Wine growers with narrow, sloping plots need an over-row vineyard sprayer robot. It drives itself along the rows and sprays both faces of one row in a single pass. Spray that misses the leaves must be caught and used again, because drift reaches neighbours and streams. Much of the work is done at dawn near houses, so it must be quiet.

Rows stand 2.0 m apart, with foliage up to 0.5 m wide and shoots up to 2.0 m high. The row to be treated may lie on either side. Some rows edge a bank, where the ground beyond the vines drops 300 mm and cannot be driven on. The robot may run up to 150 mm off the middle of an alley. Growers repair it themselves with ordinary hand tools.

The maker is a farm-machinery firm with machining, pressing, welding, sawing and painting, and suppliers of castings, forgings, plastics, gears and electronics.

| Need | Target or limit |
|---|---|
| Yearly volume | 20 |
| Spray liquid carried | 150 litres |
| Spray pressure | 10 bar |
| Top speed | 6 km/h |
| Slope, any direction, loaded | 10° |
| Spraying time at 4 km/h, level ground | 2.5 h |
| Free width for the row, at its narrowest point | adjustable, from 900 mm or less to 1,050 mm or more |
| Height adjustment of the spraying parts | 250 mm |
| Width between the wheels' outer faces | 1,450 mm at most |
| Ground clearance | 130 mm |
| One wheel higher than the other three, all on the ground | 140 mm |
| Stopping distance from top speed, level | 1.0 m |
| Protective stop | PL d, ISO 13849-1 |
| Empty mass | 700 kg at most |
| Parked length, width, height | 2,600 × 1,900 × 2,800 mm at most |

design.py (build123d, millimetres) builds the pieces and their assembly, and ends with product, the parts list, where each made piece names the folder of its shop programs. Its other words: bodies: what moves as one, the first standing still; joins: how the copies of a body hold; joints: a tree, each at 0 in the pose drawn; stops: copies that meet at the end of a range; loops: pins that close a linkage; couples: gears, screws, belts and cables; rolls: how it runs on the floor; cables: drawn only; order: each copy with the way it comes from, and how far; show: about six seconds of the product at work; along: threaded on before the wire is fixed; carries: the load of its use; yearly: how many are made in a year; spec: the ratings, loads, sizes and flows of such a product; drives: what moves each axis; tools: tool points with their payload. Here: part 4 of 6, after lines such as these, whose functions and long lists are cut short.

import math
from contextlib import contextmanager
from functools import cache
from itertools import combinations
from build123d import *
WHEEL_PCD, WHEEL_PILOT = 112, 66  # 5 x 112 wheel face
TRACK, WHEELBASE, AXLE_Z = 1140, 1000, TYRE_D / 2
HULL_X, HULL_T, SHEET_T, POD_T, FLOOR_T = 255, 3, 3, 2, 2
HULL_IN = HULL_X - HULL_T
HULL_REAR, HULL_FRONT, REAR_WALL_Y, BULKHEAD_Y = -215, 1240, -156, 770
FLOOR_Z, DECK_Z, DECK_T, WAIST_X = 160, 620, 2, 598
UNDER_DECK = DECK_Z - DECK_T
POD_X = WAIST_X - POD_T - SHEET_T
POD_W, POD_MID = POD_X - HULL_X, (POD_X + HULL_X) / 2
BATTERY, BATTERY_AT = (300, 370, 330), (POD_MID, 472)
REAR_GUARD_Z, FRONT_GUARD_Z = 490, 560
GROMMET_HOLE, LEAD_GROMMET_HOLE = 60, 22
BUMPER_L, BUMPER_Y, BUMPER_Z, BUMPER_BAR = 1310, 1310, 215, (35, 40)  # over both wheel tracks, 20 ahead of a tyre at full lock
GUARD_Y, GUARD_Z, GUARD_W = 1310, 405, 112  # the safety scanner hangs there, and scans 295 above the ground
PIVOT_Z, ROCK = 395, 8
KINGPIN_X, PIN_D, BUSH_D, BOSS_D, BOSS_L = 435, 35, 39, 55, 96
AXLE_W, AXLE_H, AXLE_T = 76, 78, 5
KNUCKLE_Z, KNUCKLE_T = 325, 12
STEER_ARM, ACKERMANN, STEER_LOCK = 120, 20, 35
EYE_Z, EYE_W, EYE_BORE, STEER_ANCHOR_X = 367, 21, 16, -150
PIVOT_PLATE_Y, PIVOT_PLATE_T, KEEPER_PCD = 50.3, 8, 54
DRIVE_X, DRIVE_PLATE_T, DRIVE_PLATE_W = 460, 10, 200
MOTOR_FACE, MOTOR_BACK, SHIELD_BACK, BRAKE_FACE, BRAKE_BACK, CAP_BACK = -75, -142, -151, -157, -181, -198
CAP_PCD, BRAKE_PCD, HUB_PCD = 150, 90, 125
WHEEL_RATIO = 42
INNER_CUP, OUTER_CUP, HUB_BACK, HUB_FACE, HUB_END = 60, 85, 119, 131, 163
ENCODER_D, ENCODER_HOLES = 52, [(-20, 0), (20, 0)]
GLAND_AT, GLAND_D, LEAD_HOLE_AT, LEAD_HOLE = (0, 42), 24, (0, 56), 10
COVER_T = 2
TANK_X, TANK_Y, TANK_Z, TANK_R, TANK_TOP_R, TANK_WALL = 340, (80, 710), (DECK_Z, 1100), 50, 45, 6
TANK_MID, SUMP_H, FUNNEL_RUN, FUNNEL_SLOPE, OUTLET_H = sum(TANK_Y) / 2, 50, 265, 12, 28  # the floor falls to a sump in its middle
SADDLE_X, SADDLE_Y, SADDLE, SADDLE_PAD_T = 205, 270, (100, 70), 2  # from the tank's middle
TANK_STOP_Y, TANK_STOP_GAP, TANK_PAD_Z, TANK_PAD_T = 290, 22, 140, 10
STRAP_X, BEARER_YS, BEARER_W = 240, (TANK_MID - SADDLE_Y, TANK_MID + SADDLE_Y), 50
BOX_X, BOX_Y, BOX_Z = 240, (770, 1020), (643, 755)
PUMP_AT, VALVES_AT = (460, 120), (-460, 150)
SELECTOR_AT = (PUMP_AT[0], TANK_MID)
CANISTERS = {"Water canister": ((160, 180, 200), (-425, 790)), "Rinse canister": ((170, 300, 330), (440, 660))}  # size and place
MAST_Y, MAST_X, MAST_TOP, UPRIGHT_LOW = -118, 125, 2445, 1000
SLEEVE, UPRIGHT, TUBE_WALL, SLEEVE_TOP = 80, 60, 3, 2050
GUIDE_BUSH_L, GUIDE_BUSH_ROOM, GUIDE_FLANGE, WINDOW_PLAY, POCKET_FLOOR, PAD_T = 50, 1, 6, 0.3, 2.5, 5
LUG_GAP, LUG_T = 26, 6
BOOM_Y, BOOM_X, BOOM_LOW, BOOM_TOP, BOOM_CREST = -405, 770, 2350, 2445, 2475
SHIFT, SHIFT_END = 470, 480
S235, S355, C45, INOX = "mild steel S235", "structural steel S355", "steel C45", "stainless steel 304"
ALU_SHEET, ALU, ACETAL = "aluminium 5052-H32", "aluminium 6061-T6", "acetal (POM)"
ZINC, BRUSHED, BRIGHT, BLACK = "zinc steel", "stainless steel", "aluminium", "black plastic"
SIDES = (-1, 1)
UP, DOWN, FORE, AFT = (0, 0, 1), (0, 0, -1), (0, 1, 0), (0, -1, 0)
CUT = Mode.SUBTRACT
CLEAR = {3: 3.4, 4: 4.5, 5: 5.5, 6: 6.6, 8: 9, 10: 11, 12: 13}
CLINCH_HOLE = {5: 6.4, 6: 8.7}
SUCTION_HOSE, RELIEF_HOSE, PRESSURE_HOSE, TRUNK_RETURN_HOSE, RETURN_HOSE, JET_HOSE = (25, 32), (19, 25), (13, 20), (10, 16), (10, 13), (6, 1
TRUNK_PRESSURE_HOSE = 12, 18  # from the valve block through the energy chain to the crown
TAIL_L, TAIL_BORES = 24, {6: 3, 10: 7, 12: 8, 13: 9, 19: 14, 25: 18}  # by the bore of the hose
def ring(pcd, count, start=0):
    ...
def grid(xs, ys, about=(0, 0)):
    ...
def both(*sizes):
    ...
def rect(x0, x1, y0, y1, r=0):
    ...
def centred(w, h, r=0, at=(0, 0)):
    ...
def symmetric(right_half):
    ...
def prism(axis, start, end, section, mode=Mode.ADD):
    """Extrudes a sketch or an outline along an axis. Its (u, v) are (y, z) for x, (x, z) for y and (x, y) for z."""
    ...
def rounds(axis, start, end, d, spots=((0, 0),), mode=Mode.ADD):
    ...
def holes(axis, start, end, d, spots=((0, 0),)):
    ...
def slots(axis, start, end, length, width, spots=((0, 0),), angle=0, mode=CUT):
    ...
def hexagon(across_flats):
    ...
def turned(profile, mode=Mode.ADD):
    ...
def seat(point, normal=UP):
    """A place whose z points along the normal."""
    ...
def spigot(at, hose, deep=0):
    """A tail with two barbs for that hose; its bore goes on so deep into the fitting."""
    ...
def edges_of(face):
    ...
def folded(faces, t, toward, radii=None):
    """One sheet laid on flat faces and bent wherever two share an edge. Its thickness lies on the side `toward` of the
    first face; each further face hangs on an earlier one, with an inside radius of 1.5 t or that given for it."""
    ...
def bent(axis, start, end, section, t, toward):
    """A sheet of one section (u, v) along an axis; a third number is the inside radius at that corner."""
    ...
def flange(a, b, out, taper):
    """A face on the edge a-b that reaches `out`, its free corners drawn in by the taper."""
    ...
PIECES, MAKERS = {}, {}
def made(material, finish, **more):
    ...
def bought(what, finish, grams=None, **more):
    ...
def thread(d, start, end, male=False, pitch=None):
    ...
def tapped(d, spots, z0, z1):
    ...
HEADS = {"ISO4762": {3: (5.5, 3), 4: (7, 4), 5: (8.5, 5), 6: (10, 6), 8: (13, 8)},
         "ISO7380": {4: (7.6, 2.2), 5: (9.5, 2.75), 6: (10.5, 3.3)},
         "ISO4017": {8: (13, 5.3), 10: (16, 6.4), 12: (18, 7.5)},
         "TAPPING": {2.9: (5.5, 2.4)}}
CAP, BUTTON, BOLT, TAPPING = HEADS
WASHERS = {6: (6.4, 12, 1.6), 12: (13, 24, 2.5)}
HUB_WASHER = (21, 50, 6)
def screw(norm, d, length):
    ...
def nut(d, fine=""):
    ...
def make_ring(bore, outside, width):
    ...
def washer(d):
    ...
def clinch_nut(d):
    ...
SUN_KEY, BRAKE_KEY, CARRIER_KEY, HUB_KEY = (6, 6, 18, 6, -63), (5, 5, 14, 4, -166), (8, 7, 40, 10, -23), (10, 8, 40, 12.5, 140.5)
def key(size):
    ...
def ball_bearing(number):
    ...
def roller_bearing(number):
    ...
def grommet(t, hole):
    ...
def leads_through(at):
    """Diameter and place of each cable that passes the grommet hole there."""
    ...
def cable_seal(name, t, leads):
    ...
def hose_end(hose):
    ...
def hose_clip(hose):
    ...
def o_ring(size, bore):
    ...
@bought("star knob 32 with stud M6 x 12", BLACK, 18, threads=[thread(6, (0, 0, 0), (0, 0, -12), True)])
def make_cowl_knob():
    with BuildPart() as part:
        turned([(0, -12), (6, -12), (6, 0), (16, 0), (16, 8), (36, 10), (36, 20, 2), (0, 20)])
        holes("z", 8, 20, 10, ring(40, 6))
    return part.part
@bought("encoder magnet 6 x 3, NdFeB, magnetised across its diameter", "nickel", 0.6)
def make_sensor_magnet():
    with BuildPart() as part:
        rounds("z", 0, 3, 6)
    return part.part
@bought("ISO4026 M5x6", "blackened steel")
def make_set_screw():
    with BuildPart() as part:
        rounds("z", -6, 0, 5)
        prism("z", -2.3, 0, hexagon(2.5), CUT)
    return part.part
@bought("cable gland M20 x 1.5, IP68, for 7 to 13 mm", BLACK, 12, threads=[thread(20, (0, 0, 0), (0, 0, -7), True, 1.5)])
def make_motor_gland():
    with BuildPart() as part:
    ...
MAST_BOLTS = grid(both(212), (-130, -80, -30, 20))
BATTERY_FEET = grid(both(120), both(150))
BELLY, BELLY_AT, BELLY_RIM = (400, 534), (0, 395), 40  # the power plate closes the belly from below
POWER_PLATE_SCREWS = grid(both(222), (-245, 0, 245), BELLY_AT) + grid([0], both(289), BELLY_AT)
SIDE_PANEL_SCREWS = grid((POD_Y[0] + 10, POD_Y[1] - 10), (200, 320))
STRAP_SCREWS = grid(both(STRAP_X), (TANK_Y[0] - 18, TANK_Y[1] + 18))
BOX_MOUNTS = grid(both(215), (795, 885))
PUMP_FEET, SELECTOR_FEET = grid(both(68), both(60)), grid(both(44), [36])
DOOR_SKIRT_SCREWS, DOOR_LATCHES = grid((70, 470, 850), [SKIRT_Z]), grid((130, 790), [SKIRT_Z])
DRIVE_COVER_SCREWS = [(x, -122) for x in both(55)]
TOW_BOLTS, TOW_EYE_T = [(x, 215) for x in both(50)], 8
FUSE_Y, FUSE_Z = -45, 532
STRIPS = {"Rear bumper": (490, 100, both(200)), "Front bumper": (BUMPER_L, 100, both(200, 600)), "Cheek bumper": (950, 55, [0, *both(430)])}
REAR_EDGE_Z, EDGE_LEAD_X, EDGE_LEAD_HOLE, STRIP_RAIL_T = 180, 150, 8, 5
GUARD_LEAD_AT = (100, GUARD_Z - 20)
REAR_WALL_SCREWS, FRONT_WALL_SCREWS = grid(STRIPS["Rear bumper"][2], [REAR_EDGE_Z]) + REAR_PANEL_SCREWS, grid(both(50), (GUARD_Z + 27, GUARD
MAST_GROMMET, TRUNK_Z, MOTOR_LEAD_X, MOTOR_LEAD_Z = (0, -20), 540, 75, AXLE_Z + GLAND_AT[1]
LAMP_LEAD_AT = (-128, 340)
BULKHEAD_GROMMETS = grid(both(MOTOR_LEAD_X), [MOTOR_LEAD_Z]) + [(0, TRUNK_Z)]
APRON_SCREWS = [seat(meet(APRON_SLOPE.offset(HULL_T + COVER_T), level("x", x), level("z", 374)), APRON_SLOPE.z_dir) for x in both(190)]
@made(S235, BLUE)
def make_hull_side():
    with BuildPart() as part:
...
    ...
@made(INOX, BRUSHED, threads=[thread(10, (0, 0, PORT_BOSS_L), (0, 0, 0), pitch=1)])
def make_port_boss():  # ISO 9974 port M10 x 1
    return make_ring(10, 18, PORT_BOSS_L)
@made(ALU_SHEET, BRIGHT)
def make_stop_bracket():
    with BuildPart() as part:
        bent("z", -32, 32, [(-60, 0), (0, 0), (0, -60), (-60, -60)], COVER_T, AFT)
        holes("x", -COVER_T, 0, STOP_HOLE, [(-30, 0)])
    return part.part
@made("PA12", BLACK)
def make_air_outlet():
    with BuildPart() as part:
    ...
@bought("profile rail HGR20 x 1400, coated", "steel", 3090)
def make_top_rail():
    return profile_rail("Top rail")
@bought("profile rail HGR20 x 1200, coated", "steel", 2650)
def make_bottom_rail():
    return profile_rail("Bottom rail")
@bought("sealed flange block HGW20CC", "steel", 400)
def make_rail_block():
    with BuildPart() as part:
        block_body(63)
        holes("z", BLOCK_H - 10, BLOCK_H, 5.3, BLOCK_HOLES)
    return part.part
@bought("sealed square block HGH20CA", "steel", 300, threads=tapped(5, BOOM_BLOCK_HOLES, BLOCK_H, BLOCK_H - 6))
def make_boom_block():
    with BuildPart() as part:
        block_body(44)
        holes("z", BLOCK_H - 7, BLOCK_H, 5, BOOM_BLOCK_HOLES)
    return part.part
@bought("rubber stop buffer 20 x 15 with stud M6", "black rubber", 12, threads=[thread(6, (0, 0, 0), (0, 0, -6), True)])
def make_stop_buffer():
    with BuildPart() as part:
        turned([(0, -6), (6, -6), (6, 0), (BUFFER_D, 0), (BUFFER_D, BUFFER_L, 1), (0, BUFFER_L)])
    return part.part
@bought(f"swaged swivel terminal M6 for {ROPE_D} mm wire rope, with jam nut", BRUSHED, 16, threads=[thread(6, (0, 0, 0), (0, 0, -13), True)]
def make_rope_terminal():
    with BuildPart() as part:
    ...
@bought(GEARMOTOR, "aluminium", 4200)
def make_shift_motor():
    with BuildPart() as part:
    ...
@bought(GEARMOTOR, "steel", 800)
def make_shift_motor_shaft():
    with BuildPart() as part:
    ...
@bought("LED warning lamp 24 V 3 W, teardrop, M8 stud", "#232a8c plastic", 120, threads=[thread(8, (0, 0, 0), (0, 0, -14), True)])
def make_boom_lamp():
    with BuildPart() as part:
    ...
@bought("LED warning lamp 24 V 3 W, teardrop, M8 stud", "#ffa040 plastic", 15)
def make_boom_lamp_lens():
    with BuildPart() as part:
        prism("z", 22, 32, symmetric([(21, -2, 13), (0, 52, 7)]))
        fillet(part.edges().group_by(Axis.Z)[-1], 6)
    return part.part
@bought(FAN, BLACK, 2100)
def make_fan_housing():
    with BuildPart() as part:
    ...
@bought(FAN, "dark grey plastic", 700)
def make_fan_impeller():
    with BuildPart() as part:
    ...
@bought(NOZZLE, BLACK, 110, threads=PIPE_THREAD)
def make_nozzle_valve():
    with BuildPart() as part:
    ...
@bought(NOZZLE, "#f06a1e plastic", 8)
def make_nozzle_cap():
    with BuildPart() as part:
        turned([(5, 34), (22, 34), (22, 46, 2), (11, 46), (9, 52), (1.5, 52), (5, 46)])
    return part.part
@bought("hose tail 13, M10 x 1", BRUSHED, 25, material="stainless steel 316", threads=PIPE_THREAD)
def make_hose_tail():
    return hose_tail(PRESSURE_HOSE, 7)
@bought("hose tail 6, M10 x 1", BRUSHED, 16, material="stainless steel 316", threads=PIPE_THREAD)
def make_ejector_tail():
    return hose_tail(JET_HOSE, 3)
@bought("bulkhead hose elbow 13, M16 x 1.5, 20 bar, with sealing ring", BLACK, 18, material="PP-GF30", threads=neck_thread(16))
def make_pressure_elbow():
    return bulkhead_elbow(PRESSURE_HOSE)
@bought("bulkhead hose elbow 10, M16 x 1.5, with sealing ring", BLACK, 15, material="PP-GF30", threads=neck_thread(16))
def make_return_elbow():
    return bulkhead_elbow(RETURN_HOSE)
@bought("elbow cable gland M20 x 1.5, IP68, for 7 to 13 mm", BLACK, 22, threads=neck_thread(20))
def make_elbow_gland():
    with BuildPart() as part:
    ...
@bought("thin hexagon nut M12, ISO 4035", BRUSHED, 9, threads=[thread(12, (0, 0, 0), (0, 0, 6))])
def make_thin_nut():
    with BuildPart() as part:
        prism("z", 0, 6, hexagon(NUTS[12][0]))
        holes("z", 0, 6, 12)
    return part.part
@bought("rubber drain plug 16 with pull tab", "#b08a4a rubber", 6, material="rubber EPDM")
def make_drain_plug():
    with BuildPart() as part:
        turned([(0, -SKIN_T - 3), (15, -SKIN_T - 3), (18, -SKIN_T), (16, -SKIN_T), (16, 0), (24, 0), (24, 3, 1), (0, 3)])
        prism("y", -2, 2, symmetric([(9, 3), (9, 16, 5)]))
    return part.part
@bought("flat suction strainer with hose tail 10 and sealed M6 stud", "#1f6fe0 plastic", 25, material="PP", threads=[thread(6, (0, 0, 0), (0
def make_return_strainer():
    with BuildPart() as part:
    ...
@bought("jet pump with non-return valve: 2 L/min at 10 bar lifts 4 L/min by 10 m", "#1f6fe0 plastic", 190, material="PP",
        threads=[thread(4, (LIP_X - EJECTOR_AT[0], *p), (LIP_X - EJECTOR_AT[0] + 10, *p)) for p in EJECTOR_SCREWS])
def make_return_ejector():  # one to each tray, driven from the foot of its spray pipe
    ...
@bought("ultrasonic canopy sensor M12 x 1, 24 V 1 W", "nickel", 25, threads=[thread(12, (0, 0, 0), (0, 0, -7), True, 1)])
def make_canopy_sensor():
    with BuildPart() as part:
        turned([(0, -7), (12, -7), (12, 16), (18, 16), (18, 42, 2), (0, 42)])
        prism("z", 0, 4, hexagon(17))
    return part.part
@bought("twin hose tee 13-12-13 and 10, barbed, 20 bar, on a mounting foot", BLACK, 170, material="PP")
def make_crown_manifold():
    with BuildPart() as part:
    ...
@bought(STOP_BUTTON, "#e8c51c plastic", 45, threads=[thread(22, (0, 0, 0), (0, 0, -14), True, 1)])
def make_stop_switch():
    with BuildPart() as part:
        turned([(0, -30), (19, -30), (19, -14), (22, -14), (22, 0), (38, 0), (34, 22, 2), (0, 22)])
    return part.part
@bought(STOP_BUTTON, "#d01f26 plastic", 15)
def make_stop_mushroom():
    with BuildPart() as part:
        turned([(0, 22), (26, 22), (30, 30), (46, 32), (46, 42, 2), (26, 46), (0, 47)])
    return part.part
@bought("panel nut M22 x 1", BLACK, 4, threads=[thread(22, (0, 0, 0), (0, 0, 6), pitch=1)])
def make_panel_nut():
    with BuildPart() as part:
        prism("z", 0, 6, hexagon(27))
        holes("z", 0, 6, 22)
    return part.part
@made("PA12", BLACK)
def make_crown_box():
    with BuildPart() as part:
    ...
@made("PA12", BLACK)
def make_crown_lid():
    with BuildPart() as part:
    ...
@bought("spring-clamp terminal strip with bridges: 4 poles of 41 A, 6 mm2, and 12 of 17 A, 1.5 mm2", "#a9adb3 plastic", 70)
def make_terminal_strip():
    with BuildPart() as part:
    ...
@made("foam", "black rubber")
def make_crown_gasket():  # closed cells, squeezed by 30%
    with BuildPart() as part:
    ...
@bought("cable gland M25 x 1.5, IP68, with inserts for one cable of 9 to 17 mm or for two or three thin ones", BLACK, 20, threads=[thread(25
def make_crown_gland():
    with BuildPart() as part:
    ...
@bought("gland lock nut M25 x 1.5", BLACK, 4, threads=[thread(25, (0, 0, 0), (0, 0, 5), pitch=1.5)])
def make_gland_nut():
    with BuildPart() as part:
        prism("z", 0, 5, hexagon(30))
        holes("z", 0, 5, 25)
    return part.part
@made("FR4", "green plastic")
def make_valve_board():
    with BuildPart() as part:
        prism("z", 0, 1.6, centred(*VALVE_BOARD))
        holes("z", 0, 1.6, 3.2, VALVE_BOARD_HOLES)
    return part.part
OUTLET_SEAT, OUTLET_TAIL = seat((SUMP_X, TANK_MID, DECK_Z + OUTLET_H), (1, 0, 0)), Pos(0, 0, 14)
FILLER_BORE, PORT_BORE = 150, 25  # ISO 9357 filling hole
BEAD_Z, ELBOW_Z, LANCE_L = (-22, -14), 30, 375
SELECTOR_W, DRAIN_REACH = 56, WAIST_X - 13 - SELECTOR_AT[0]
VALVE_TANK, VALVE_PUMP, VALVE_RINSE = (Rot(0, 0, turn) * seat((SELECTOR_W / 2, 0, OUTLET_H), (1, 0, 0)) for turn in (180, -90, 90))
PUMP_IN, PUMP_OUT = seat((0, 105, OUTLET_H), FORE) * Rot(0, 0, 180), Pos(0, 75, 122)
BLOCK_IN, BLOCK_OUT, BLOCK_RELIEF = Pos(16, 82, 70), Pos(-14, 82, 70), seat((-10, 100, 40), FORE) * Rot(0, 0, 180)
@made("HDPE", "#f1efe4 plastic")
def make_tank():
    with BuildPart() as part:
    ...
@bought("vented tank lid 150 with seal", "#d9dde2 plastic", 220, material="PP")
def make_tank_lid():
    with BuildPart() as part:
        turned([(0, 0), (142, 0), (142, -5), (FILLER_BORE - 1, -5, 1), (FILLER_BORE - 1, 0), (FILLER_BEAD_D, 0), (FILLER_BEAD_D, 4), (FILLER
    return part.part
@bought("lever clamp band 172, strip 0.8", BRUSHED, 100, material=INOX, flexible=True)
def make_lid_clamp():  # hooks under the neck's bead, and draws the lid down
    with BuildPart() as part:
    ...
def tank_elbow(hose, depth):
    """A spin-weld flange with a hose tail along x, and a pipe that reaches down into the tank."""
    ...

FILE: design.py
@bought(f"jet agitator lance {LANCE_L} with hose tail 19 and anti-siphon hole, spin-weld flange", BLACK, 160, material="HDPE")
def make_tank_fitting():  # the relief valve's whole flow sweeps the floor; nothing can shut this way
    with BuildPart() as part:
        tank_elbow(RELIEF_HOSE, LANCE_L)
        holes("z", 4 - LANCE_L, ELBOW_Z + 10, 18)
        holes("x", -PORT_BORE, 0, 4, [(0, 10 - LANCE_L)])
        holes("y", 0, PORT_BORE, 4, [(0, 10 - LANCE_L)])
        holes("y", 0, PORT_BORE, 1.5, [(0, -15)])
    return part.part


@bought("tank elbow with hose tail 10 and sieve, spin-weld flange", BLACK, 50, material="HDPE")
def make_return_fitting():
    with BuildPart() as part:
        tank_elbow(RETURN_HOSE, 20)
        holes("z", -20, ELBOW_Z + 10, 18)
    return part.part


@bought("ultrasonic level sensor 24 V 1 W, IP67, in a spin-weld flange", BLACK, 90, material="HDPE")
def make_level_sensor():
    with BuildPart() as part:
        turned([(0, -10), (PORT_BORE - 1, -10), (PORT_BORE - 1, 0), (50, 0), (50, 6), (32, 6), (32, 42, 3), (0, 42)])
    return part.part


@bought("tank outlet with hose tail 25, spin-weld flange", BLACK, 25, material="HDPE")
def make_sump_outlet():
    with BuildPart() as part:
        rounds("z", 0, OUTLET_TAIL.position.Z, 34)
        spigot(OUTLET_TAIL, SUCTION_HOSE, OUTLET_TAIL.position.Z)
    return part.part


@bought("manual selector ball valve (tank, rinse, drain, shut) on a foot, with hand lever, strainer, hose tails and capped 3/4 inch drain coupling", BLACK, 360, material="PP")
def make_suction_valve():  # its drain points out over the deck's edge, just behind the right door
    with BuildPart() as part:
        axis = [(0, OUTLET_H)]
        prism("z", 0, 4, rect(-54, 54, -SELECTOR_W / 2, 46, 6))
        holes("z", 0, 4, CLEAR[6], SELECTOR_FEET)
        prism("z", 4, 50, centred(SELECTOR_W, SELECTOR_W, 8))
        rounds("z", 50, 62, 14)
        prism("z", 62, 68, rect(-12, 60, -8, 8, 5))
        rounds("x", 0, DRAIN_REACH, 25, axis)
        rounds("x", DRAIN_REACH - 30, DRAIN_REACH, 32, axis)
        holes("x", 18, DRAIN_REACH - 3, 19, axis)
        for at, hose, deep in ((VALVE_TANK, SUCTION_HOSE, 24), (VALVE_PUMP, SUCTION_HOSE, 24), (VALVE_RINSE, PRESSURE_HOSE, 10)):
            spigot(at, hose, deep)
        holes("z", OUTLET_H - 11, OUTLET_H + 11, 26)
    return part.part


@bought("ratchet lashing strap, polyester webbing 30 wide, 400 daN, with bolt-on end plates", "black fabric", 420, material="fabric")
def make_tank_strap():  # drawn taut on any size of moulding
    with BuildPart() as part:
        (rear, front), top = TANK_Y, (TANK_Z[1], TANK_TOP_R)
        bent("x", -15, 15, [(rear - 32, DECK_Z), (rear, DECK_Z), (rear, *top), (front, *top), (front, DECK_Z), (front + 32, DECK_Z)], COVER_T, UP)
        prism("x", -20, 20, rect(front + 1, front + 28, 850, 960, 6))
        holes("z", DECK_Z, DECK_Z + COVER_T, CLEAR[6], [(0, y) for x, y in STRAP_SCREWS if x > 0])
    return part.part


@made("rubber EPDM", "black rubber")
def make_saddle_pad():  # self-adhesive
    with BuildPart() as part:
        prism("z", 0, SADDLE_PAD_T, centred(SADDLE[0] - 16, SADDLE[1] - 4, 4))
    return part.part


@bought("rubber-faced swivel pad 40 with stud M6 x 30", BLACK, 35, threads=[thread(6, (0, 0, 0), (0, 0, -30), True)])
def make_tank_pad():  # backed off while the tank goes in, then run up to its wall and locked: 8 either way
    with BuildPart() as part:
        turned([(0, -30), (6, -30), (6, 0), (40, 0), (40, TANK_PAD_T, 3), (0, TANK_PAD_T)])
    return part.part


@made(INOX, BRUSHED)
def make_strap_washer():  # holds the foot down close to its bend
    with BuildPart() as part:
        prism("z", 0, PAD_T, centred(30, 25, 2))
        holes("z", 0, PAD_T, CLEAR[6])
    return part.part


def canister_tail(name, x):
    return seat((x, -CANISTERS[name][0][1] / 2, OUTLET_H), AFT)


RINSE_TAIL = canister_tail("Rinse canister", SELECTOR_AT[0] - CANISTERS["Rinse canister"][1][0])


def canister(name, tail):
    (w, length, high), _ = CANISTERS[name]
    with BuildPart() as part:
        prism("z", 0, high, centred(w, length, 30))
        fillet(part.edges().group_by(Axis.Z)[-1], 20)
        prism("z", 0, 4, centred(60, length + 40, 10))
        rounds("z", high, high + 22, 55, [(20, 60 - length / 2)])
        spigot(tail, PRESSURE_HOSE, 10)
        prism("z", 3, high - 12, centred(w - 6, length - 6, 27), CUT)
        holes("z", 0, 4, CLEAR[6], grid([0], both(length / 2 + 10)))
    return part.part


@bought("clean water canister 5 L with vented cap, tap and mounting lugs", "#f1efe4 plastic", 520, material="HDPE")
def make_water_canister():  # for washing hands
    return canister("Water canister", canister_tail("Water canister", -40))


@bought("rinse water canister 15 L with vented cap, hose tail and mounting lugs", "#f1efe4 plastic", 1100, material="HDPE")
def make_rinse_canister():
    return canister("Rinse canister", RINSE_TAIL)


def pump_foot():
    prism("z", 0, 4, centred(156, 150, 8))
    holes("z", 0, 4, CLEAR[6], PUMP_FEET)


@bought("diaphragm pump 48 V 700 W, 20 L/min, 14 bar, with brushless motor and driver, started and speed-controlled over CAN", BLACK, 5600)
def make_spray_pump():
    with BuildPart() as part:
        pump_foot()
        prism("z", 4, 30, centred(60, 110))
        rounds("y", -95, 45, 96, [(0, 66)])
        prism("y", 45, 105, centred(112, 112, 26, (0, 66)))
        spigot(PUMP_IN, SUCTION_HOSE)
        spigot(PUMP_OUT, PRESSURE_HOSE)
    return part.part


@bought("sprayer valve block 24 V 30 W, loses at most 1 bar at 20 L/min: filter, relief valve, flow meter, pressure sensor, section valve", "dark grey plastic", 2800)
def make_valve_block():
    with BuildPart() as part:
        pump_foot()
        prism("z", 4, 70, centred(70, 200, 10))
        rounds("z", 70, 170, 62, [(0, -62)])
        prism("z", 70, 135, centred(56, 56, 8, (0, 5)))
        rounds("z", 70, 110, 24, [(0, 50)])
        for at, hose in ((BLOCK_IN, PRESSURE_HOSE), (BLOCK_OUT, TRUNK_PRESSURE_HOSE), (BLOCK_RELIEF, RELIEF_HOSE)):
            spigot(at, hose)
    return part.part


# ================================================================ electrics
POWER_Z, POWER_PLATE_T, EAR_T = FLOOR_Z - WASHERS[6][2], 6, 3
# size of each cased unit, and where its copies stand
POWER_UNITS = {"Motor controller": ((200, 140, 45), [(0, 205), (0, 585)]), "Contactor": ((50, 60, 70), [(-150, 345), (-150, 445)]),
               "Converter 24v": ((80, 170, 60), [(35, 395)]), "Converter 12v": ((56, 120, 40), [(148, 395)])}
FUSE_UNITS = {"Main fuse": ((36, 110, 40), [(-150, FUSE_Z)]), "Branch fuses": ((36, 110, 40), [(-75, FUSE_Z)])}
CONTROL_UNITS = {"Navigation computer": ((170, 95, 55), [(-115, 960)]), "Realtime controller": ((160, 95, 40), [(115, 960)]),
                 "Ethernet switch": ((80, 60, 30), [(-130, 840)]), "Safety relay": ((80, 45, 50), [(130, 840)]), "Circuit breakers": ((90, 30, 40), [(0, 795)])}
RELAY_SCANNER, RELAY_AERIAL = grid(both(12.5), [-14])
BOX_GROMMET, BELLY_DRAIN = (0, 850), (170, 150)


def ears(size):
    return [(x, 0) for x in both(size[0] / 2 + 8)]


def unit_screws(units):
    return [(at[0] + x, at[1] + y) for size, spots in units.values() for at in spots for x, y in ears(size)]


def cased_unit(name, sockets, fins=0):
    size = length, width, high = (POWER_UNITS | FUSE_UNITS | CONTROL_UNITS)[name][0]
    with BuildPart() as part:
        prism("z", 0, EAR_T, centred(length + 30, 0.6 * width, 4))
        holes("z", 0, EAR_T, CLEAR[5], ears(size))
        prism("z", 0, high, centred(length, width, 5))
        rounds("z", high, high + 10, 14, sockets)
        if fins:
            with BuildSketch(Plane.XY.offset(high)), GridLocations(9, 1, fins, 1):
                Rectangle(5, 0.45 * width)
            extrude(amount=-10, mode=CUT)
    return part.part


@bought("dual brushless motor controller 48 V, 2 x 90 A peak, CAN, encoder inputs, brake outputs with release input, safe stop 1 and safely limited speed", "black anodised aluminium", 1500)
def make_motor_controller():
    return cased_unit("Motor controller", grid(both(30, 75), both(55)), 17)


@bought("sealed contactor 48 V 250 A, coil 24 V 4 W, with precharge", BLACK, 430)
def make_contactor():
    return cased_unit("Contactor", [(0, 18), (0, -18)])


@bought("distribution block with minus bar: 250 A main fuse, 40 A for the charging inlet, 10 A for the small converter", "#c0281e plastic", 350)
def make_main_fuse():
    return cased_unit("Main fuse", [(0, y) for y in both(14, 42)])


@bought("fuse holder 58 V with minus bar: 40 A for the large converter, 20 A for the pump, 35 A for the fans", "#c0281e plastic", 150)
def make_branch_fuses():
    return cased_unit("Branch fuses", grid([0], range(-42, 43, 21)))


@bought("electronic circuit breakers 24 V, reset over CAN: 20 A steering, 10 A lift, 10 A shift, 2 x 6 A opening, 4 A valve board, 3 A valve block", "#c0281e plastic", 180)
def make_circuit_breakers():
    return cased_unit("Circuit breakers", grid(both(30), [0]))


@bought("DC/DC converter 48 V to 24 V, 1200 W", "aluminium", 1300)
def make_converter_24v():
    return cased_unit("Converter 24v", [(0, 65), (0, -65)], 7)


@bought("DC/DC converter 48 V to 12 V, 200 W, with a second output of 24 V, 100 W", "aluminium", 450)
def make_converter_12v():
    return cased_unit("Converter 12v", [(-12, 45), (12, 45), (0, -45)], 5)


@bought("navigation computer 12 V 60 W with RTK receiver and attitude unit", "black anodised aluminium", 1400)
def make_navigation_computer():
    return cased_unit("Navigation computer", [(x, -35) for x in both(20, 60)], 15)


@bought("real-time controller 24 V 10 W with CAN, sprayer I/O and five H-bridges of 20 A on a supply of their own", "aluminium", 800)
def make_realtime_controller():
    return cased_unit("Realtime controller", grid(both(20, 60), both(33)))


@bought("Ethernet switch with wireless access point, 12 V 8 W", "#3b6ea5 plastic", 250)
def make_ethernet_switch():
    return cased_unit("Ethernet switch", [(x, 0) for x in (-25, 0, 25)])


@bought("two-channel safety relay 24 V 3 W with scanner inputs, 868 MHz radio stop with aerial socket, instant and delayed contacts", "#e8c51c plastic", 250)
def make_safety_relay():
    return cased_unit("Safety relay", [*grid((-25, 0, 25), [0]), RELAY_SCANNER, RELAY_AERIAL])


def panel_body(d, high):
    turned([(0, -26), (19, -26), (19, -14), (22, -14), (22, 0), (d, 0), (d, high, 2), (0, high)])


PANEL_THREAD = [thread(22, (0, 0, 0), (0, 0, -14), True, 1)]


SPLITTER = (30, 50, 30)


@bought("potted harness splitter, IP68, with neck M22 x 1: one hybrid cable to four valve leads and the leads of fan, stop button and bumper", BLACK, 60, threads=PANEL_THREAD)
def make_harness_splitter():
    with BuildPart() as part:
        prism("z", 0, SPLITTER[2], centred(*SPLITTER[:2], 4))
        rounds("z", -14, 0, 22)
    return part.part


@bought("key switch 22 mm, two contacts 60 V 1 A, IP66", BLACK, 60, threads=PANEL_THREAD)
def make_main_switch():
    with BuildPart() as part:
        panel_body(30, 12)
        prism("x", -1.5, 1.5, symmetric([(4, 12), (11, 18, 3), (11, 32, 5)]))
    return part.part


@bought("charging socket 58 V 35 A, keyed, with sealing cap, IP67", BLACK, 50, threads=PANEL_THREAD)
def make_charging_inlet():
    with BuildPart() as part:
        panel_body(36, 24)
    return part.part


@bought("two-pole socket 24 V 10 A, keyed, with sealing cap, IP67", BLACK, 35, threads=PANEL_THREAD)
def make_release_socket():
    with BuildPart() as part:
        panel_body(30, 18)
    return part.part


@made(ALU, "aluminium")
def make_power_plate():  # gives the heat of controllers and converters to the air under the belly
    with BuildPart() as part:
        plate = "z", -POWER_PLATE_T, 0
        prism(*plate, centred(*[size + 2 * BELLY_RIM for size in BELLY], 20, BELLY_AT))
        holes(*plate, CLEAR[6], POWER_PLATE_SCREWS)
        holes(*plate, 5, unit_screws(POWER_UNITS))
        holes(*plate, 12, [BELLY_DRAIN])
    return part.part


@bought("one-way drain plug M12 x 1.5 with sealing ring, IP66", BLACK, 4, threads=[thread(12, (0, 0, 0), (0, 0, -6), True, 1.5)])
def make_belly_drain():  # lets out what runs down the cables into the hull
    with BuildPart() as part:
        rounds("z", -6, 0, 12)
        prism("z", 0, 4, hexagon(17))
        holes("z", -6, 2, 6)
    return part.part


@made("rubber EPDM", "black rubber")
def make_belly_gasket():  # squeezed by 20%, down to the washers round it
    with BuildPart() as part:
        prism("z", -1, 1, centred(*[size + 28 for size in BELLY], 22, BELLY_AT))
        prism("z", -1, 1, centred(*[size + 12 for size in BELLY], 14, BELLY_AT), CUT)
    return part.part


BOX_MID, BOX_NOTCH, POST, LID_GAP = (0, sum(BOX_Y) / 2), 1.5 * SHEET_T, 20, 4
BOX_FLAT = (2 * (BOX_X - BOX_NOTCH), BOX_Y[1] - BOX_Y[0] - 2 * BOX_NOTCH)  # between the corner posts
POST_SCREW = 13
BOX_LID_SCREWS = grid(*[both(size / 2 + POST_SCREW) for size in BOX_FLAT], BOX_MID)
BOX_SIDE_PORT = (885, 688)
COOLER, COOLER_AT, COOLER_PORT_D = (300, 150, 85), (0, 855), 80
COOLER_PORTS, COOLER_SCREWS = grid(both(90), [0]), grid(both(162), both(60))


@made(ALU_SHEET, "aluminium")
def make_control_box():
    with BuildPart() as part:
        floor = [Vector(x, y, BOX_Z[0]) for x, y, _ in rect(-BOX_X, BOX_X, *BOX_Y)]
        folded([floor, *[flange(a, b, (0, 0, BOX_Z[1] - BOX_Z[0]), BOX_NOTCH) for a, b in edges_of(floor)]], SHEET_T, DOWN)
        plate = "z", BOX_Z[0] - SHEET_T, BOX_Z[0]
        holes(*plate, CLEAR[6], BOX_MOUNTS)
        holes(*plate, CLINCH_HOLE[5], unit_screws(CONTROL_UNITS))
        holes(*plate, GROMMET_HOLE, [BOX_GROMMET])
        holes("x", -2 * BOX_X, 2 * BOX_X, GROMMET_HOLE, [BOX_SIDE_PORT])
    return part.part


@made(ALU, "aluminium")
def make_box_post():  # welded tight into a corner of the control box; takes a screw of the lid
    with BuildPart() as part:
        prism("z", BOX_Z[0] - SHEET_T, BOX_Z[1], rect(0, POST, 0, POST))
        holes("z", BOX_Z[1] - 14, BOX_Z[1], 5, [(POST_SCREW, POST_SCREW)])
    return part.part


@made(ALU_SHEET, "aluminium")
def make_control_lid():
    with BuildPart() as part:
        top = [Vector(x, y, BOX_Z[1] + LID_GAP) for x, y, _ in centred(*[size + 2 * POST + 4 for size in BOX_FLAT], at=BOX_MID)]
        folded([top, *[flange(a, b, (0, 0, -20), 1.5 * COVER_T) for a, b in edges_of(top)]], COVER_T, UP)
        holes("z", BOX_Z[1], BOX_Z[1] + LID_GAP + COVER_T, CLEAR[5], BOX_LID_SCREWS)
        for d, spots in ((COOLER_PORT_D, COOLER_PORTS), (CLINCH_HOLE[5], COOLER_SCREWS)):
            holes("z", BOX_Z[1], BOX_Z[1] + LID_GAP + COVER_T, d, [(x, COOLER_AT[1] + y) for x, y in spots])
    return part.part


# 95 W through its 12 W/K and the walls' 1 W/K keep the air in the box 7 K over that from the nose's slots; the box stays sealed.
@bought("air-to-air heat exchanger 12 W/K with an inner and an outer fan, 24 V 20 W, with gasket, IP65 between its two air ways", "#a9adb3 paint", 2600)
def make_box_cooler():
    with BuildPart() as part:
        length, width, high = COOLER
        prism("z", 0, EAR_T, centred(length + 44, width, 6))
        prism("z", 0, high, centred(length, width, 6))
        holes("z", 0, EAR_T, CLEAR[5], COOLER_SCREWS)
        holes("z", 0, 20, COOLER_PORT_D, COOLER_PORTS)
        prism("z", 10, 38, centred(length - 20, width - 20, 6), CUT)  # inner air way
        prism("z", 46, high - 6, centred(length - 20, width - 20, 6), CUT)  # outer air way
        slots("y", 0, width, 26, 8, grid(range(-120, 121, 16), [62]), 90)
        slots("z", high - 6, high, 50, 8, grid(range(-120, 121, 16), [-35]), 90)
    return part.part


@made("foam", "black rubber")
def make_control_gasket():  # closed cells, self-adhesive; squeezed by a third
    with BuildPart() as part:
        plate = "z", -1.5 * LID_GAP, 0
        prism(*plate, centred(*[size + 24 for size in BOX_FLAT], 12, BOX_MID))
        prism(*plate, centred(*BOX_FLAT, 2, BOX_MID), CUT)
    return part.part


@bought("spacer 5.3 x 10 x 4", BRUSHED, material=INOX)
def make_lid_spacer():
    return make_ring(5.3, 10, LID_GAP)


@bought("rubber mount 25 x 20, M6 stud and M6 socket", "black rubber", 25, threads=[thread(6, (0, 0, 0), (0, 0, -8), True), thread(6, (0, 0, 20), (0, 0, 11))])
def make_rubber_mount():
    with BuildPart() as part:
        turned([(0, -8), (6, -8), (6, 0), (25, 0), (21, 10), (25, 20), (6, 20), (6, 11), (0, 11)])
    return part.part


BATTERY_POSTS = grid([110], (-50, 50, 0))  # keyed plugs on top, just inside the pod door: plus, minus and the main switch's loop


@bought("LiFePO4 battery pack 51.2 V 100 Ah with BMS, thermistors, breaker and remotely switched contactor, IP65", "#39424e paint", 44000, threads=tapped(8, BATTERY_FEET, 0, 18))
def make_battery_pack():
    with BuildPart() as part:
        length, width, high = BATTERY
        prism("z", 0, high, centred(length, width, 10))
        holes("z", 0, 18, 8, BATTERY_FEET)
        rounds("z", high, high + 8, 24, BATTERY_POSTS)
        prism("x", length / 2, length / 2 + 8, centred(150, 36, 5, (0, 300)))
        for y in both(140):  # lifting handles
            prism("y", y - 6, y + 6, symmetric([(60, high), (60, high + 35, 10)]))
            prism("y", y - 6, y + 6, symmetric([(50, high), (50, high + 25, 5)]), CUT)
    return part.part


# ================================================================ lamps and sensors on the carrier
@bought("oval LED tail lamp 24 V 3 W", "chrome", 90, threads=tapped(5, [(x, 0) for x in both(TAIL_LAMP_SCREW_X)], 0, 9))
def make_tail_lamp():
    with BuildPart() as part:
        slots("z", 0, 14, 128, 56, mode=Mode.ADD)
        fillet(part.edges().group_by(Axis.Z)[-1], 5)
        slots("z", 11, 14, 106, 34)
        rounds("z", 11, 14, 22, [(x, 0) for x in (-32, 0, 32)])
        holes("z", 0, 9, 5, [(x, 0) for x in both(TAIL_LAMP_SCREW_X)])
    return part.part


def bumper(name):
    length, deep, screws = STRIPS[name]
    with BuildPart() as part:
        prism("x", *both(length / 2), symmetric([(17, 0), (17, deep, 14)]))
        prism("x", *both(length / 2), symmetric([(12, 16, 3), (12, deep - 5, 9)]), CUT)
        holes("z", 0, STRIP_RAIL_T, CLEAR[5], grid(screws, [0]))
        holes("z", STRIP_RAIL_T, deep, 11, grid(screws, [0]))
    return part.part


@bought("contact bumper strip 1310 x 34 x 100, two channels 24 V, on aluminium rail", "black rubber", 1740)
def make_front_bumper():
    return bumper("Front bumper")


@bought("contact bumper strip 490 x 34 x 100, two channels 24 V, on aluminium rail", "black rubber", 650)
def make_rear_bumper():  # stands out behind tow plate and tyres
    return bumper("Rear bumper")


@bought("contact bumper strip 950 x 34 x 55, two normally closed channels 24 V, on aluminium rail", "black rubber", 870)
def make_cheek_bumper():  # on the leading face of each tunnel half
    return bumper("Cheek bumper")


SENSOR_HOLES = [(x, 0) for x in both(25)]


@bought("outdoor safety laser scanner 24 V 7 W, IEC 61496 type 3, PL d, protective field 4 m, two safe outputs, IP67", "#e8c51c paint", 1150,
        threads=tapped(5, SENSOR_HOLES, 0, 10))
def make_safety_scanner():
    with BuildPart() as part:
        prism("z", 0, 80, centred(GUARD_W, GUARD_W, 24))
        turned([(0, 80), (86, 80), (102, 138), (102, 146, 3), (0, 146)])
        holes("z", 0, 10, 5, SENSOR_HOLES)
    return part.part


@bought("3D laser scanner 12 V 10 W, Ethernet, IP67", "#20252b paint", 830, threads=tapped(5, SENSOR_HOLES, 0, 10))
def make_laser_scanner():
    with BuildPart() as part:
        turned([(0, 0), (103, 0), (103, 20), (99, 20), (99, 58), (103, 58), (103, 72, 5), (0, 72)])
        holes("z", 0, 10, 5, SENSOR_HOLES)
    return part.part


@bought("multi-band satellite antenna 5 V 0.2 W", "white plastic", 180, threads=tapped(5, SENSOR_HOLES, 0, 10))
def make_satellite_antenna():
    with BuildPart() as part:
        turned([(0, 0), (92, 0), (92, 9), (70, 18), (0, 22)])
        holes("z", 0, 10, 5, SENSOR_HOLES)
    return part.part


@bought("stereo camera 12 V 3 W, IP66", BLACK, 230, threads=tapped(5, [(x, 0) for x in both(CAMERA_SCREW_X)], 0, 10))
def make_stereo_camera():
    with BuildPart() as part:
        slots("z", 0, 40, 175, 32, mode=Mode.ADD)
        holes("z", 37, 40, 20, [(x, 0) for x in both(60)])
        holes("z", 0, 10, 5, [(x, 0) for x in both(CAMERA_SCREW_X)])
    return part.part


def whip(high):
    with BuildPart() as part:
        turned([(0, -12), (6, -12), (6, 0), (20, 0), (18, 22), (10, 30), (8, high, 2), (0, high)])
    return part.part


@bought("whip antenna 2.4 GHz, M6 stud", BLACK, 40, threads=[thread(6, (0, 0, 0), (0, 0, -12), True)])
def make_whip_antenna():
    return whip(150)


@bought("whip antenna 868 MHz, M6 stud", BLACK, 45, threads=[thread(6, (0, 0, 0), (0, 0, -12), True)])
def make_stop_antenna():  # for the radio stop
    return whip(170)


# ================================================================ putting it together
PLACES, BODIES, JOINS, BENCHES = {}, {"frame": []}, [], [[]]
JOINTS, COUPLES, DRIVES, STOPS, ROLLING = [], [], [], [], []


def place(name, at, body, **joins):
    """One more copy of a piece; each keyword is a kind of join, with the copy or copies that it is joined to."""
    PLACES.setdefault(name, []).append(at)
    copy = f"{name}-{len(PLACES[name])}"
    BODIES.setdefault(body, []).append(copy)
    JOINS.extend([copy, other, kind] for kind, others in joins.items() for other in ([others] if isinstance(others, str) else others))
    return copy


def step(what, *moves, **how):
    """The next step of the order: the straight moves lead from its place outward."""
    moves = [Vector(move) for move in moves]
    way = {"from": tuple(moves[0].normalized()), "travel": moves[0].length} if len(moves) == 1 else {"path": [tuple(m) for m in moves]}
    BENCHES[-1].append({"put": list(what), **(way if moves and BENCHES[-1] else {}), **how})


def put(name, at, body, *moves, **joins):
    copy = place(name, at, body, **joins)
    step([copy], *moves)
    return copy


def put_unit(names, at, bodies, *moves, **how):
    parts = [place(name, at, body) for name, body in zip(names, bodies)]
    step(parts, *moves, **how)
    return parts


@contextmanager
def bench(name, *moves):
    """What is put inside is built aside, and then goes in as one."""
    BENCHES.append([])
    yield
    steps = BENCHES.pop()
    BENCHES[-1].append({"group": name, "steps": steps})
    step(["@" + name], *moves)


def out_of(at, travel):
    return Plane(at).z_dir * travel


def across(travel):
    return travel, 0, 0


def forward(travel):
    return 0, travel, 0


def upward(travel):
    return 0, 0, travel

def fasten(name, seats, body, travel=None, **joins):
    """Screws, nuts or washers, each along its own axis; those that are parallel go in one step."""
    travel, batches = travel or MAKERS[name]().bounding_box().size.Z + 5, {}
    for at in seats:
        batches.setdefault(tuple(round(v, 4) for v in out_of(at, travel)), []).append(place(name, at, body, **joins))
    for move, batch in batches.items():
        step(batch, move)
    return [copy for batch in batches.values() for copy in batch]


def seats(axis, value, spots, way=1, frame=Pos()):
    """Places on a face square to an axis, looking along it or (way -1) against it."""
    k = "xyz".index(axis)
    return [frame * seat((*p[:k], value, *p[k:]), [way * (axis == name) for name in "xyz"]) for p in spots]


def behind(places, depth):
    return [at * Pos(0, 0, -depth) * Rot(180, 0, 0) for at in places]


def lifted(places, height):
    return [at * Pos(0, 0, height) for at in places]


def put_sheet(name, at, body, d, nuts, *moves, **joins):
    """A sheet whose clinch nuts are pressed in on the bench."""
    with bench(f"{name.lower()} {len(PLACES.get(name, ())) + 1}", *moves):
        sheet = put(name, at, body, **joins)
        fasten(clinch_nut(d), nuts, body, press=sheet)
    return sheet


def through_bolts(length, places, grip, body):
    """Bolts that serve as pins: their lock nuts are run up snug, and don't draw the fork shut."""
    fasten(screw(BOLT, 12, length), places, body)
    fasten(nut(12), behind(places, grip), body, length - grip + 2)


def washered_bolts(length, places, body):
    fasten(washer(12), places, body)
    fasten(screw(BOLT, 12, length), lifted(places, WASHERS[12][2]), body)


def fit_seals(name, t, places, wall):
    fasten(cable_seal(name, t, lambda: leads_through(places[0])), places, FRAME, 15, snap=wall)


def panel_unit(names, at, body):
    put_unit(names, at, [body] * len(names), out_of(at, 40))
    fasten("Panel nut", behind([at], COVER_T), body, 32)


def stop_button(at, body):
    panel_unit(["Stop switch", "Stop mushroom"], at, body)


def fit_strip(name, at, body, screw_length):
    _, deep, screws = STRIPS[name]
    put(name, at, body, out_of(at, deep))
    fasten(screw(BUTTON, 5, screw_length), seats("z", STRIP_RAIL_T, grid(screws, [0]), frame=at), body, deep + 15)


def fit_hose(hose, tails, body):
    """Each end of a hose is pushed over the barbs of its tail, and an ear clamp is pinched shut behind them."""
    for fitting, at in tails:
        end = put(hose_end(hose), at, body, out_of(at, TAIL_L + 1), press=fitting)
        put(hose_clip(hose), at, body, out_of(at, TAIL_L), clamp=end)


def joint(name, kind, on, moves, at, axis, **more):
    JOINTS.append({"name": name, "type": kind, "on": on, "moves": moves, "at": tuple(at), "axis": axis, **more})


def drive(name, by, rated, peak, speed, brake=True):
    DRIVES.append({"joint": name, "by": by, "rated": rated, "peak": peak, "speed": speed, "brake": brake})


def screw_axis(name, on, moves, at, axis, stroke, actuator, force, speed):
    joint(name, "slide", on, moves, at, axis, range=list(stroke))
    drive(name, actuator, force, 1.25 * force, speed)
    STOPS.extend({"joint": name, "at": end, "between": actuator} for end in stroke)


HAND = {-1: "left", 1: "right"}
TURN = {-1: Rot(0, 0, 180), 1: Pos()}
FRAME, HERE = "frame", Pos()
AXLE_AT, MAST_AT, BOOM_AT = Pos(0, WHEELBASE, PIVOT_Z), Pos(0, MAST_Y), Pos(0, BOOM_Y)
BEAM_AT, ARCH_AT = Pos(SHIFT, BOOM_Y), Pos(ARCH_X, BOOM_Y)
PUMP_SEAT, BLOCK_SEAT, VALVE_SEAT, RINSE_SEAT = (Pos(*at, DECK_Z) for at in (PUMP_AT, VALVES_AT, SELECTOR_AT, CANISTERS["Rinse canister"][1]))
COOLER_SEAT = Pos(*COOLER_AT, BOX_Z[1] + LID_GAP + COVER_T)
TANK_STOPS = [Pos(side * (TANK_X + TANK_STOP_GAP), TANK_STOP_Y, DECK_Z) * TURN[side] for side in SIDES]
CHAIN_AT = Pos(*LOOP_AT) * Rot(0, -CHAIN_RISE, 0)
CHAIN_HEAD, CHAIN_TAIL = seat((CHAIN_HEAD_X, LOOP_AT[1], MAST_TOP - UPRIGHT - PAD_T), DOWN), CHAIN_AT * Pos(CHAIN_TAIL_X, 0, TROUGH_FLOOR)


def drive_at(side, y):
    return Plane((side * DRIVE_X, y, AXLE_Z), (0, side, 0), (side, 0, 0)).location


def beside(side, x, t):
    """The place of a plate that lies from x outward, on either side."""
    return Pos(min(side * x, side * (x + t)), 0)


def weld_hull():
    floor = put("Hull floor", HERE, FRAME)
    fasten(clinch_nut(5), seats("y", REAR_WALL_Y + FLOOR_T, REAR_WALL_SCREWS), FRAME, press=floor)
    fasten(clinch_nut(6), seats("z", FLOOR_Z + FLOOR_T, POWER_PLATE_SCREWS), FRAME, press=floor)
    walls = {side: put("Hull side", beside(side, HULL_IN, HULL_T), FRAME, across(side * 60), weld=floor) for side in SIDES}
    pivots = [put("Pivot plate", AXLE_AT * Pos(0, y), FRAME, upward(300), weld=walls.values()) for y in (-PIVOT_PLATE_Y - PIVOT_PLATE_T, PIVOT_PLATE_Y)]
    put("Pivot spacer", AXLE_AT, FRAME, upward(200), weld=pivots)
    fasten("Cross tie", TURN.values(), FRAME, 450, weld=walls.values())
    put("Cross member", HERE, FRAME, upward(350), weld=walls.values())
    under_deck = [floor, *walls.values(), *fasten("Deck bearer", seats("z", UNDER_DECK, grid([0], BEARER_YS)), FRAME, weld=walls.values())]
    apron = put_sheet("Front apron", HERE, FRAME, 5, seats("y", HULL_FRONT - FLOOR_T, FRONT_WALL_SCREWS, -1), forward(100), weld=walls.values())
    put_sheet("Fuse panel", HERE, FRAME, 5, seats("y", FUSE_Y + SHEET_T, unit_screws(FUSE_UNITS)), upward(200), weld=walls[-1])
    put("Tow block", HERE, FRAME, forward(-80), weld=floor)
    put_sheet("Rear apron", HERE, FRAME, 6, behind(APRON_SCREWS, COVER_T + HULL_T), forward(-80), weld=floor)
    for side, wall in walls.items():
        middle, outward = Pos(side * POD_MID, 0), across(side * 400)
        put("Mast pad", Pos(side * MAST_BOLTS[-1][0], 0, UNDER_DECK), FRAME, upward(40), weld=wall)
        put("Tow eye", beside(side, HULL_X, TOW_EYE_T), FRAME, outward, weld=wall)
        box = put("Axle box", Pos(side * HULL_X, 0) * TURN[side], FRAME, outward, weld=wall)
        put("Drive plate", drive_at(side, 0), FRAME, outward, weld=box)
        pod = put("Pod", middle, FRAME, outward, weld=wall)
        brace = put("Pod bearer", middle * Pos(0, TANK_STOP_Y, UNDER_DECK), FRAME, outward, weld=wall)
        gusset = put("Ledge gusset", Pos(side * HULL_X, REAR_WALL_Y + SHEET_T / 2) * TURN[side], FRAME, forward(-80), weld=wall)
        nuts = seats("z", REAR_GUARD_Z, DRIVE_COVER_SCREWS, frame=Pos(side * DRIVE_COVER_X, 0))
        put_sheet("Rear mudguard", middle, FRAME, 6, nuts, outward, weld=[wall, pod])
        put("Front mudguard", middle, FRAME, outward, weld=[wall, pod])
        nuts = seats("x", side * POD_X, SIDE_PANEL_SCREWS + DOOR_SKIRT_SCREWS, -side)
        under_deck += [pod, brace, gusset, put_sheet("Pod frame", beside(side, POD_X, SHEET_T), FRAME, 5, nuts, outward, weld=[pod, brace])]
    arms = [put("Bumper arm", beside(side, HULL_X, LUG_T), FRAME, across(side * 60), weld=wall) for side, wall in walls.items()]
    put("Bumper bar", HERE, FRAME, forward(60), weld=arms)
    deck = put_sheet("Deck", Pos(0, 0, UNDER_DECK), FRAME, 6, seats("z", UNDER_DECK, deck_screws(), -1), upward(60), weld=under_deck)
    for at in TANK_STOPS:
        put_sheet("Tank stop", at, FRAME, 6, seats("x", 0, [(0, TANK_PAD_Z)], -1, at), upward(60), weld=deck)
    corners = [Pos(x, TANK_MID) * turn for x in both(SADDLE_X) for turn in TURN.values()]
    for at, saddle in zip(corners, fasten("Tank saddle", corners, FRAME, weld=deck)):
        put("Saddle pad", at * SADDLE_TOP, FRAME, upward(20), glue=saddle)
    fit_seals("Deck", DECK_T, seats("z", DECK_Z, [MAST_GROMMET]), deck)
    *motor_leads, trunk = seats("y", BULKHEAD_Y, BULKHEAD_GROMMETS)
    fit_seals("Front motor", FLOOR_T, motor_leads, floor)
    fit_seals("Trunk", FLOOR_T, [trunk], floor)
    fasten(grommet(FLOOR_T, LEAD_GROMMET_HOLE), seats("y", HULL_FRONT, [GUARD_LEAD_AT]), FRAME, snap=apron)
    for side, wall in walls.items():
        fasten(cable_seal("Rear motor", HULL_T, lambda: [(0.9 * GLAND_D, (0, 0))]), seats("x", side * HULL_X, [(0, MOTOR_LEAD_Z)], side), FRAME, snap=wall)
        fasten(grommet(HULL_T, LEAD_GROMMET_HOLE), seats("x", side * HULL_X, [LAMP_LEAD_AT], side), FRAME, snap=wall)
    return walls


def bush_boss(at, boss):
    fasten("Axle bush", [at * turn * Pos(0, 0, BOSS_L / 2) for turn in (HERE, Rot(180, 0, 0))], "axle", press=boss)


def fit_axle(walls):
    pivot, kingpins = AXLE_AT * Rot(90, 0, 0), [AXLE_AT * Pos(x, 0) for x in both(KINGPIN_X)]
    with bench("axle", upward(-300)):
        low = put("Axle flange", AXLE_AT * Pos(0, 0, -AXLE_H / 2), "axle")
        webs = [put("Axle web", AXLE_AT * Pos(0, y), "axle", upward(80), weld=low) for y in both((BOSS_D + AXLE_T) / 2 + 0.2)]
        top = put("Axle flange", AXLE_AT * Pos(0, 0, AXLE_H / 2 - AXLE_T), "axle", upward(40), weld=webs)
        bosses = [put("Axle boss", pivot, "axle", forward(120), weld=webs)] + [put("Axle boss", at, "axle", upward(120), weld=[low, top]) for at in kingpins]
        bracket = put("Steering bracket", AXLE_AT * Pos(STEER_ANCHOR_X, 0, -AXLE_H / 2), "axle", upward(-40), weld=low)
        put("Steering stud", Pos(STEER_ANCHOR_X, WHEELBASE + STEER_ARM, KNUCKLE_Z), "axle", upward(120), weld=bracket)
        for at, boss in zip([pivot, *kingpins], bosses):
            bush_boss(at, boss)
    keeper = AXLE_AT * seat((0, PIVOT_PLATE_Y + PIVOT_PLATE_T, 0), FORE)
    put("Pivot pin", keeper, FRAME, forward(330))
    fasten(screw(CAP, 6, 16), seats("z", 8, ring(KEEPER_PCD, 4, 45), frame=keeper), FRAME)
    joint("axle rock", "hinge", FRAME, "axle", AXLE_AT.position, FORE, range=both(ROCK), holds_by="load")  # the ground sets it
    STOPS.extend({"joint": "axle rock", "at": -side * ROCK, "between": [top, wall]} for side, wall in walls.items())
    for side, hand in HAND.items():
        body, at = f"{hand} knuckle", Pos(side * KINGPIN_X, WHEELBASE, KNUCKLE_Z)
        with bench(body, upward(-150)):
            plate = put("Knuckle top", at * Pos(0, 0, KNUCKLE_T / 2) * Rot(0, 90 - 90 * side, 0), body)
            face = put("Drive plate", drive_at(side, WHEELBASE), body, upward(-40), weld=plate)
            for y in both(DRIVE_PLATE_W / 2 - 9):
                put("Knuckle gusset", Pos(side * DRIVE_X, WHEELBASE + y, KNUCKLE_Z) * TURN[side], body, forward(y), weld=[plate, face])
            put("Kingpin", at, body, upward(40), weld=plate)
            for x, y in [TIE_EYE] + [PUSH_EYE] * (side > 0):
                put("Steering stud", at * Pos(side * x, y), body, upward(130), weld=plate)
        top_at = at * Pos(0, 0, KINGPIN_TOP)
        put("Kingpin washer", top_at, body, upward(20))
        bolt = fasten(screw(BOLT, 10, 20), lifted([top_at], 5), body)
        put("Sensor magnet", top_at * Pos(0, 0, 5 + HEADS[BOLT][10][1]), body, upward(20), glue=bolt)
        put("Steering sensor", kingpins[side > 0] * Pos(0, 0, BOSS_L / 2) * TURN[side], "axle", upward(30), clamp=bosses[1 + (side > 0)])
        joint(f"{hand} kingpin", "hinge", "axle", body, at.position, UP, range=sorted((-side * STEER_LOCK, side * round(outer_lock(), 1))))


def fit_steering():
    tie_y, push_y = WHEELBASE + TIE_EYE[1], WHEELBASE + STEER_ARM
    with bench("tie rod", upward(50), across(1100)):
        put("Tie rod", seat((0, tie_y, EYE_Z), across(1)), "tie rod")
        fasten("Rod end", [seat((x, tie_y, EYE_Z), across(x)) for x in both(TIE_HALF - ROD_END_NECK)], "tie rod")
    anchor = (STEER_ANCHOR_X, push_y, EYE_Z)
    actuator = put_unit(["Steering actuator", "Steering rod"], seat(anchor, across(1)), ["steering actuator", "steering rod"], upward(45), forward(45), upward(-300))
    studs = seats("z", KNUCKLE_Z + STUD_TOP, [(-TIE_HALF, tie_y), (TIE_HALF, tie_y), (KINGPIN_X, push_y), anchor[:2]])
    for at, body in zip(studs, ("left knuckle", "right knuckle", "right knuckle", "axle")):
        fasten(washer(12), [at], body, 25)
        fasten(nut(12), lifted([at], WASHERS[12][2]), body, 25)
    joint("tie rod eye", "hinge", "right knuckle", "tie rod", (TIE_HALF, tie_y, EYE_Z), UP)
    joint("actuator eye", "hinge", "axle", "steering actuator", anchor, UP)
    screw_axis("steering", "steering actuator", "steering rod", anchor, across(1), STEER_STROKE, actuator, 4000, 42)
    return [{"between": ["tie rod", "left knuckle"], "at": [-TIE_HALF, tie_y, EYE_Z], "axis": UP},
            {"between": ["steering rod", "right knuckle"], "at": [KINGPIN_X, push_y, EYE_Z], "axis": UP}]


def fit_key(size, at, body, shaft):
    fasten(key(size), [at * seat((size[3], 0, size[4]), across(1))], body, press=shaft)


def fit_wheel_drive(side, y, end, carrier):
    corner, at = f"{end} {HAND[side]}", drive_at(side, y)
    wheel, rotor = f"{corner} wheel", f"{corner} rotor"
    outward, inward = across(side * 250), across(-side * 250)
    with bench(f"{corner} gear motor", upward(-200)):
        _, sun, planets = put_unit(["Reducer case", "Reducer sun", "Reducer carrier"], at, [carrier, rotor, wheel])
        housing = put("Motor housing", at, carrier, inward)  # both faces of the reducer take a film of flange sealant
        fasten(screw(CAP, 6, 20), seats("z", MOTOR_WALL, MOTOR_SCREWS, -1, at), carrier)
        with bench(rotor, inward):
            shaft = put("Rotor shaft", at, rotor)
            motor = put_unit(["Motor stator", "Motor rotor"], at, [carrier, rotor], inward)
            front = put_unit(ball_bearing(6004), at * Pos(0, 0, MOTOR_WALL), [carrier, rotor], outward)
            rear = put_unit(ball_bearing(6202), at * Pos(0, 0, REAR_BEARING_Z), [carrier, rotor], inward)
            put("Sensor magnet", at * Pos(0, 0, MAGNET_FLOOR - 3), rotor, inward, glue=shaft)
            fit_key(SUN_KEY, at, rotor, shaft)
            fit_key(BRAKE_KEY, at, rotor, shaft)
        with bench(f"{corner} end shield", inward):
            put("End shield", at, carrier)
            put("Wave washer", at * Pos(0, 0, REAR_BEARING_Z), carrier, outward)
            for (size, (bore, z)), move in zip(O_RINGS.items(), (outward, inward)):
                put(o_ring(size, bore), at * Pos(0, 0, z), carrier, move)
        JOINS.extend([[motor[0], housing, "glue"], [motor[1], shaft, "glue"], [front[0], housing, "press"], [front[1], shaft, "press"], [rear[1], shaft, "press"]])
        put_unit(["Brake body", "Brake disc"], at, [carrier, rotor], inward)
        fasten(screw(CAP, 4, 30), seats("z", BRAKE_BACK + 2, BRAKE_SCREWS, -1, at), carrier)
        put("Encoder board", at * Pos(0, 0, ENCODER_Z - 1.6), carrier, inward)
        fasten(screw(CAP, 3, 6), seats("z", ENCODER_Z - 1.6, ENCODER_HOLES, -1, at), carrier)
        put("Motor cap", at, carrier, inward)
        fasten(screw(CAP, 5, 25), seats("z", SHIELD_BACK - 7, CAP_SCREWS, -1, at), carrier)
    with bench(f"{corner} hub", outward):
        hub = put("Hub housing", at, carrier)
        outer = put_unit(roller_bearing(30207), at * Pos(0, 0, OUTER_CUP), [carrier, wheel], outward)
        axle = put("Wheel shaft", at, wheel, outward, press=outer[1])
        inner = put_unit(roller_bearing(30206), at * Pos(0, 0, INNER_CUP) * Rot(180, 0, 0), [carrier, wheel], inward)
        JOINS.extend([[outer[0], hub, "press"], [inner[0], hub, "press"], [inner[1], axle, "press"]])
        put("Bearing nut", at * Pos(0, 0, LOCKNUT_Z), wheel, inward)
        put("Hub seal", at * Pos(0, 0, HUB_BACK - 13), carrier, outward, press=hub)
        for turn in TURN.values():
            fit_key(CARRIER_KEY, at * turn, wheel, axle)
            fit_key(HUB_KEY, at * turn, wheel, axle)
    fasten(screw(CAP, 8, 35), seats("z", HUB_FLANGE, ring(HUB_PCD, 6), frame=at), carrier)
    gland_way = [across(-side * 30)] if y else [across(-side * 120), forward(250), upward(-200)]
    put("Motor gland", at * seat((*GLAND_AT, CAP_BACK), DOWN), carrier, *gland_way)
    put("Wheel hub", at, wheel, outward)
    put("Hub washer", at * Pos(0, 0, HUB_END), wheel, outward)
    put(nut(20, "x1.5"), at * Pos(0, 0, HUB_END + HUB_WASHER[2]), wheel, outward)
    tyre, _ = put_unit(["Tyre", "Rim"], at * Pos(0, 0, WHEEL_MID), [wheel] * 2, outward)
    fasten(screw(BOLT, 12, 20), seats("z", HUB_FACE + 6, ring(WHEEL_PCD, 5), frame=at), wheel)
    for body in (wheel, rotor):
        joint(body, "hinge", carrier, body, at.position, across(-1))
    COUPLES.append({"follows": rotor, "drive": wheel, "ratio": WHEEL_RATIO, "between": [sun, planets], "unit": True})
    drive(wheel, motor, 190, 350, 420)
    ROLLING.append([wheel, tyre])


def fit_rear():
    for side in SIDES:
        at = Pos(side * DRIVE_COVER_X, 0)
        lamp = at * TAIL_LAMP_SEAT * Pos(-side * TAIL_LAMP_INSET, 0)
        top = seats("z", REAR_GUARD_Z - POD_T - SHEET_T, DRIVE_COVER_SCREWS, -1, at)
        with bench(f"{HAND[side]} drive cover", forward(-200)):
            put("Drive cover", at, FRAME)
            put("Tail lamp", lamp, FRAME, out_of(lamp, 40))
            fasten(screw(BUTTON, 5, 10), seats("z", -SHEET_T, [(x, 0) for x in both(TAIL_LAMP_SCREW_X)], -1, lamp), FRAME)
        fasten(screw(BUTTON, 6, 10), top, FRAME)
    fit_strip("Rear bumper", seat((0, REAR_WALL_Y, REAR_EDGE_Z), AFT), FRAME, 10)
    put("Apron plate", APRON_SCREWS[0] * Pos(-APRON_SCREWS[0].position.X, 0), FRAME, out_of(APRON_SCREWS[0], 80))
    fasten(screw(BUTTON, 6, 10), APRON_SCREWS, FRAME)
    put("Tow plate", Pos(0, HULL_REAR - HULL_T), FRAME, forward(-40))
    washered_bolts(25, seats("y", HULL_REAR - HULL_T - 8, TOW_BOLTS, -1), FRAME)


def fit_front():
    fit_strip("Front bumper", seat((0, BUMPER_Y + BUMPER_BAR[0], BUMPER_Z), FORE), FRAME, 12)
    scanner = seat((0, GUARD_Y, GUARD_Z), DOWN)
    with bench("safety scanner", forward(200)):
        put("Scanner bracket", HERE, FRAME)
        put("Safety scanner", scanner, FRAME, upward(-40))
        fasten(screw(BUTTON, 5, 10), seats("z", -SHEET_T, SENSOR_HOLES, -1, scanner), FRAME)
    fasten(screw(BUTTON, 5, 10), seats("y", HULL_FRONT + SHEET_T, FRONT_WALL_SCREWS), FRAME)


def fit_units(units, face):
    for name, (_, spots) in units.items():
        fasten(name, seats("z", 0, spots, frame=face), FRAME, 120)
    fasten(screw(BUTTON, 5, 8), seats("z", EAR_T, unit_screws(units), frame=face), FRAME)
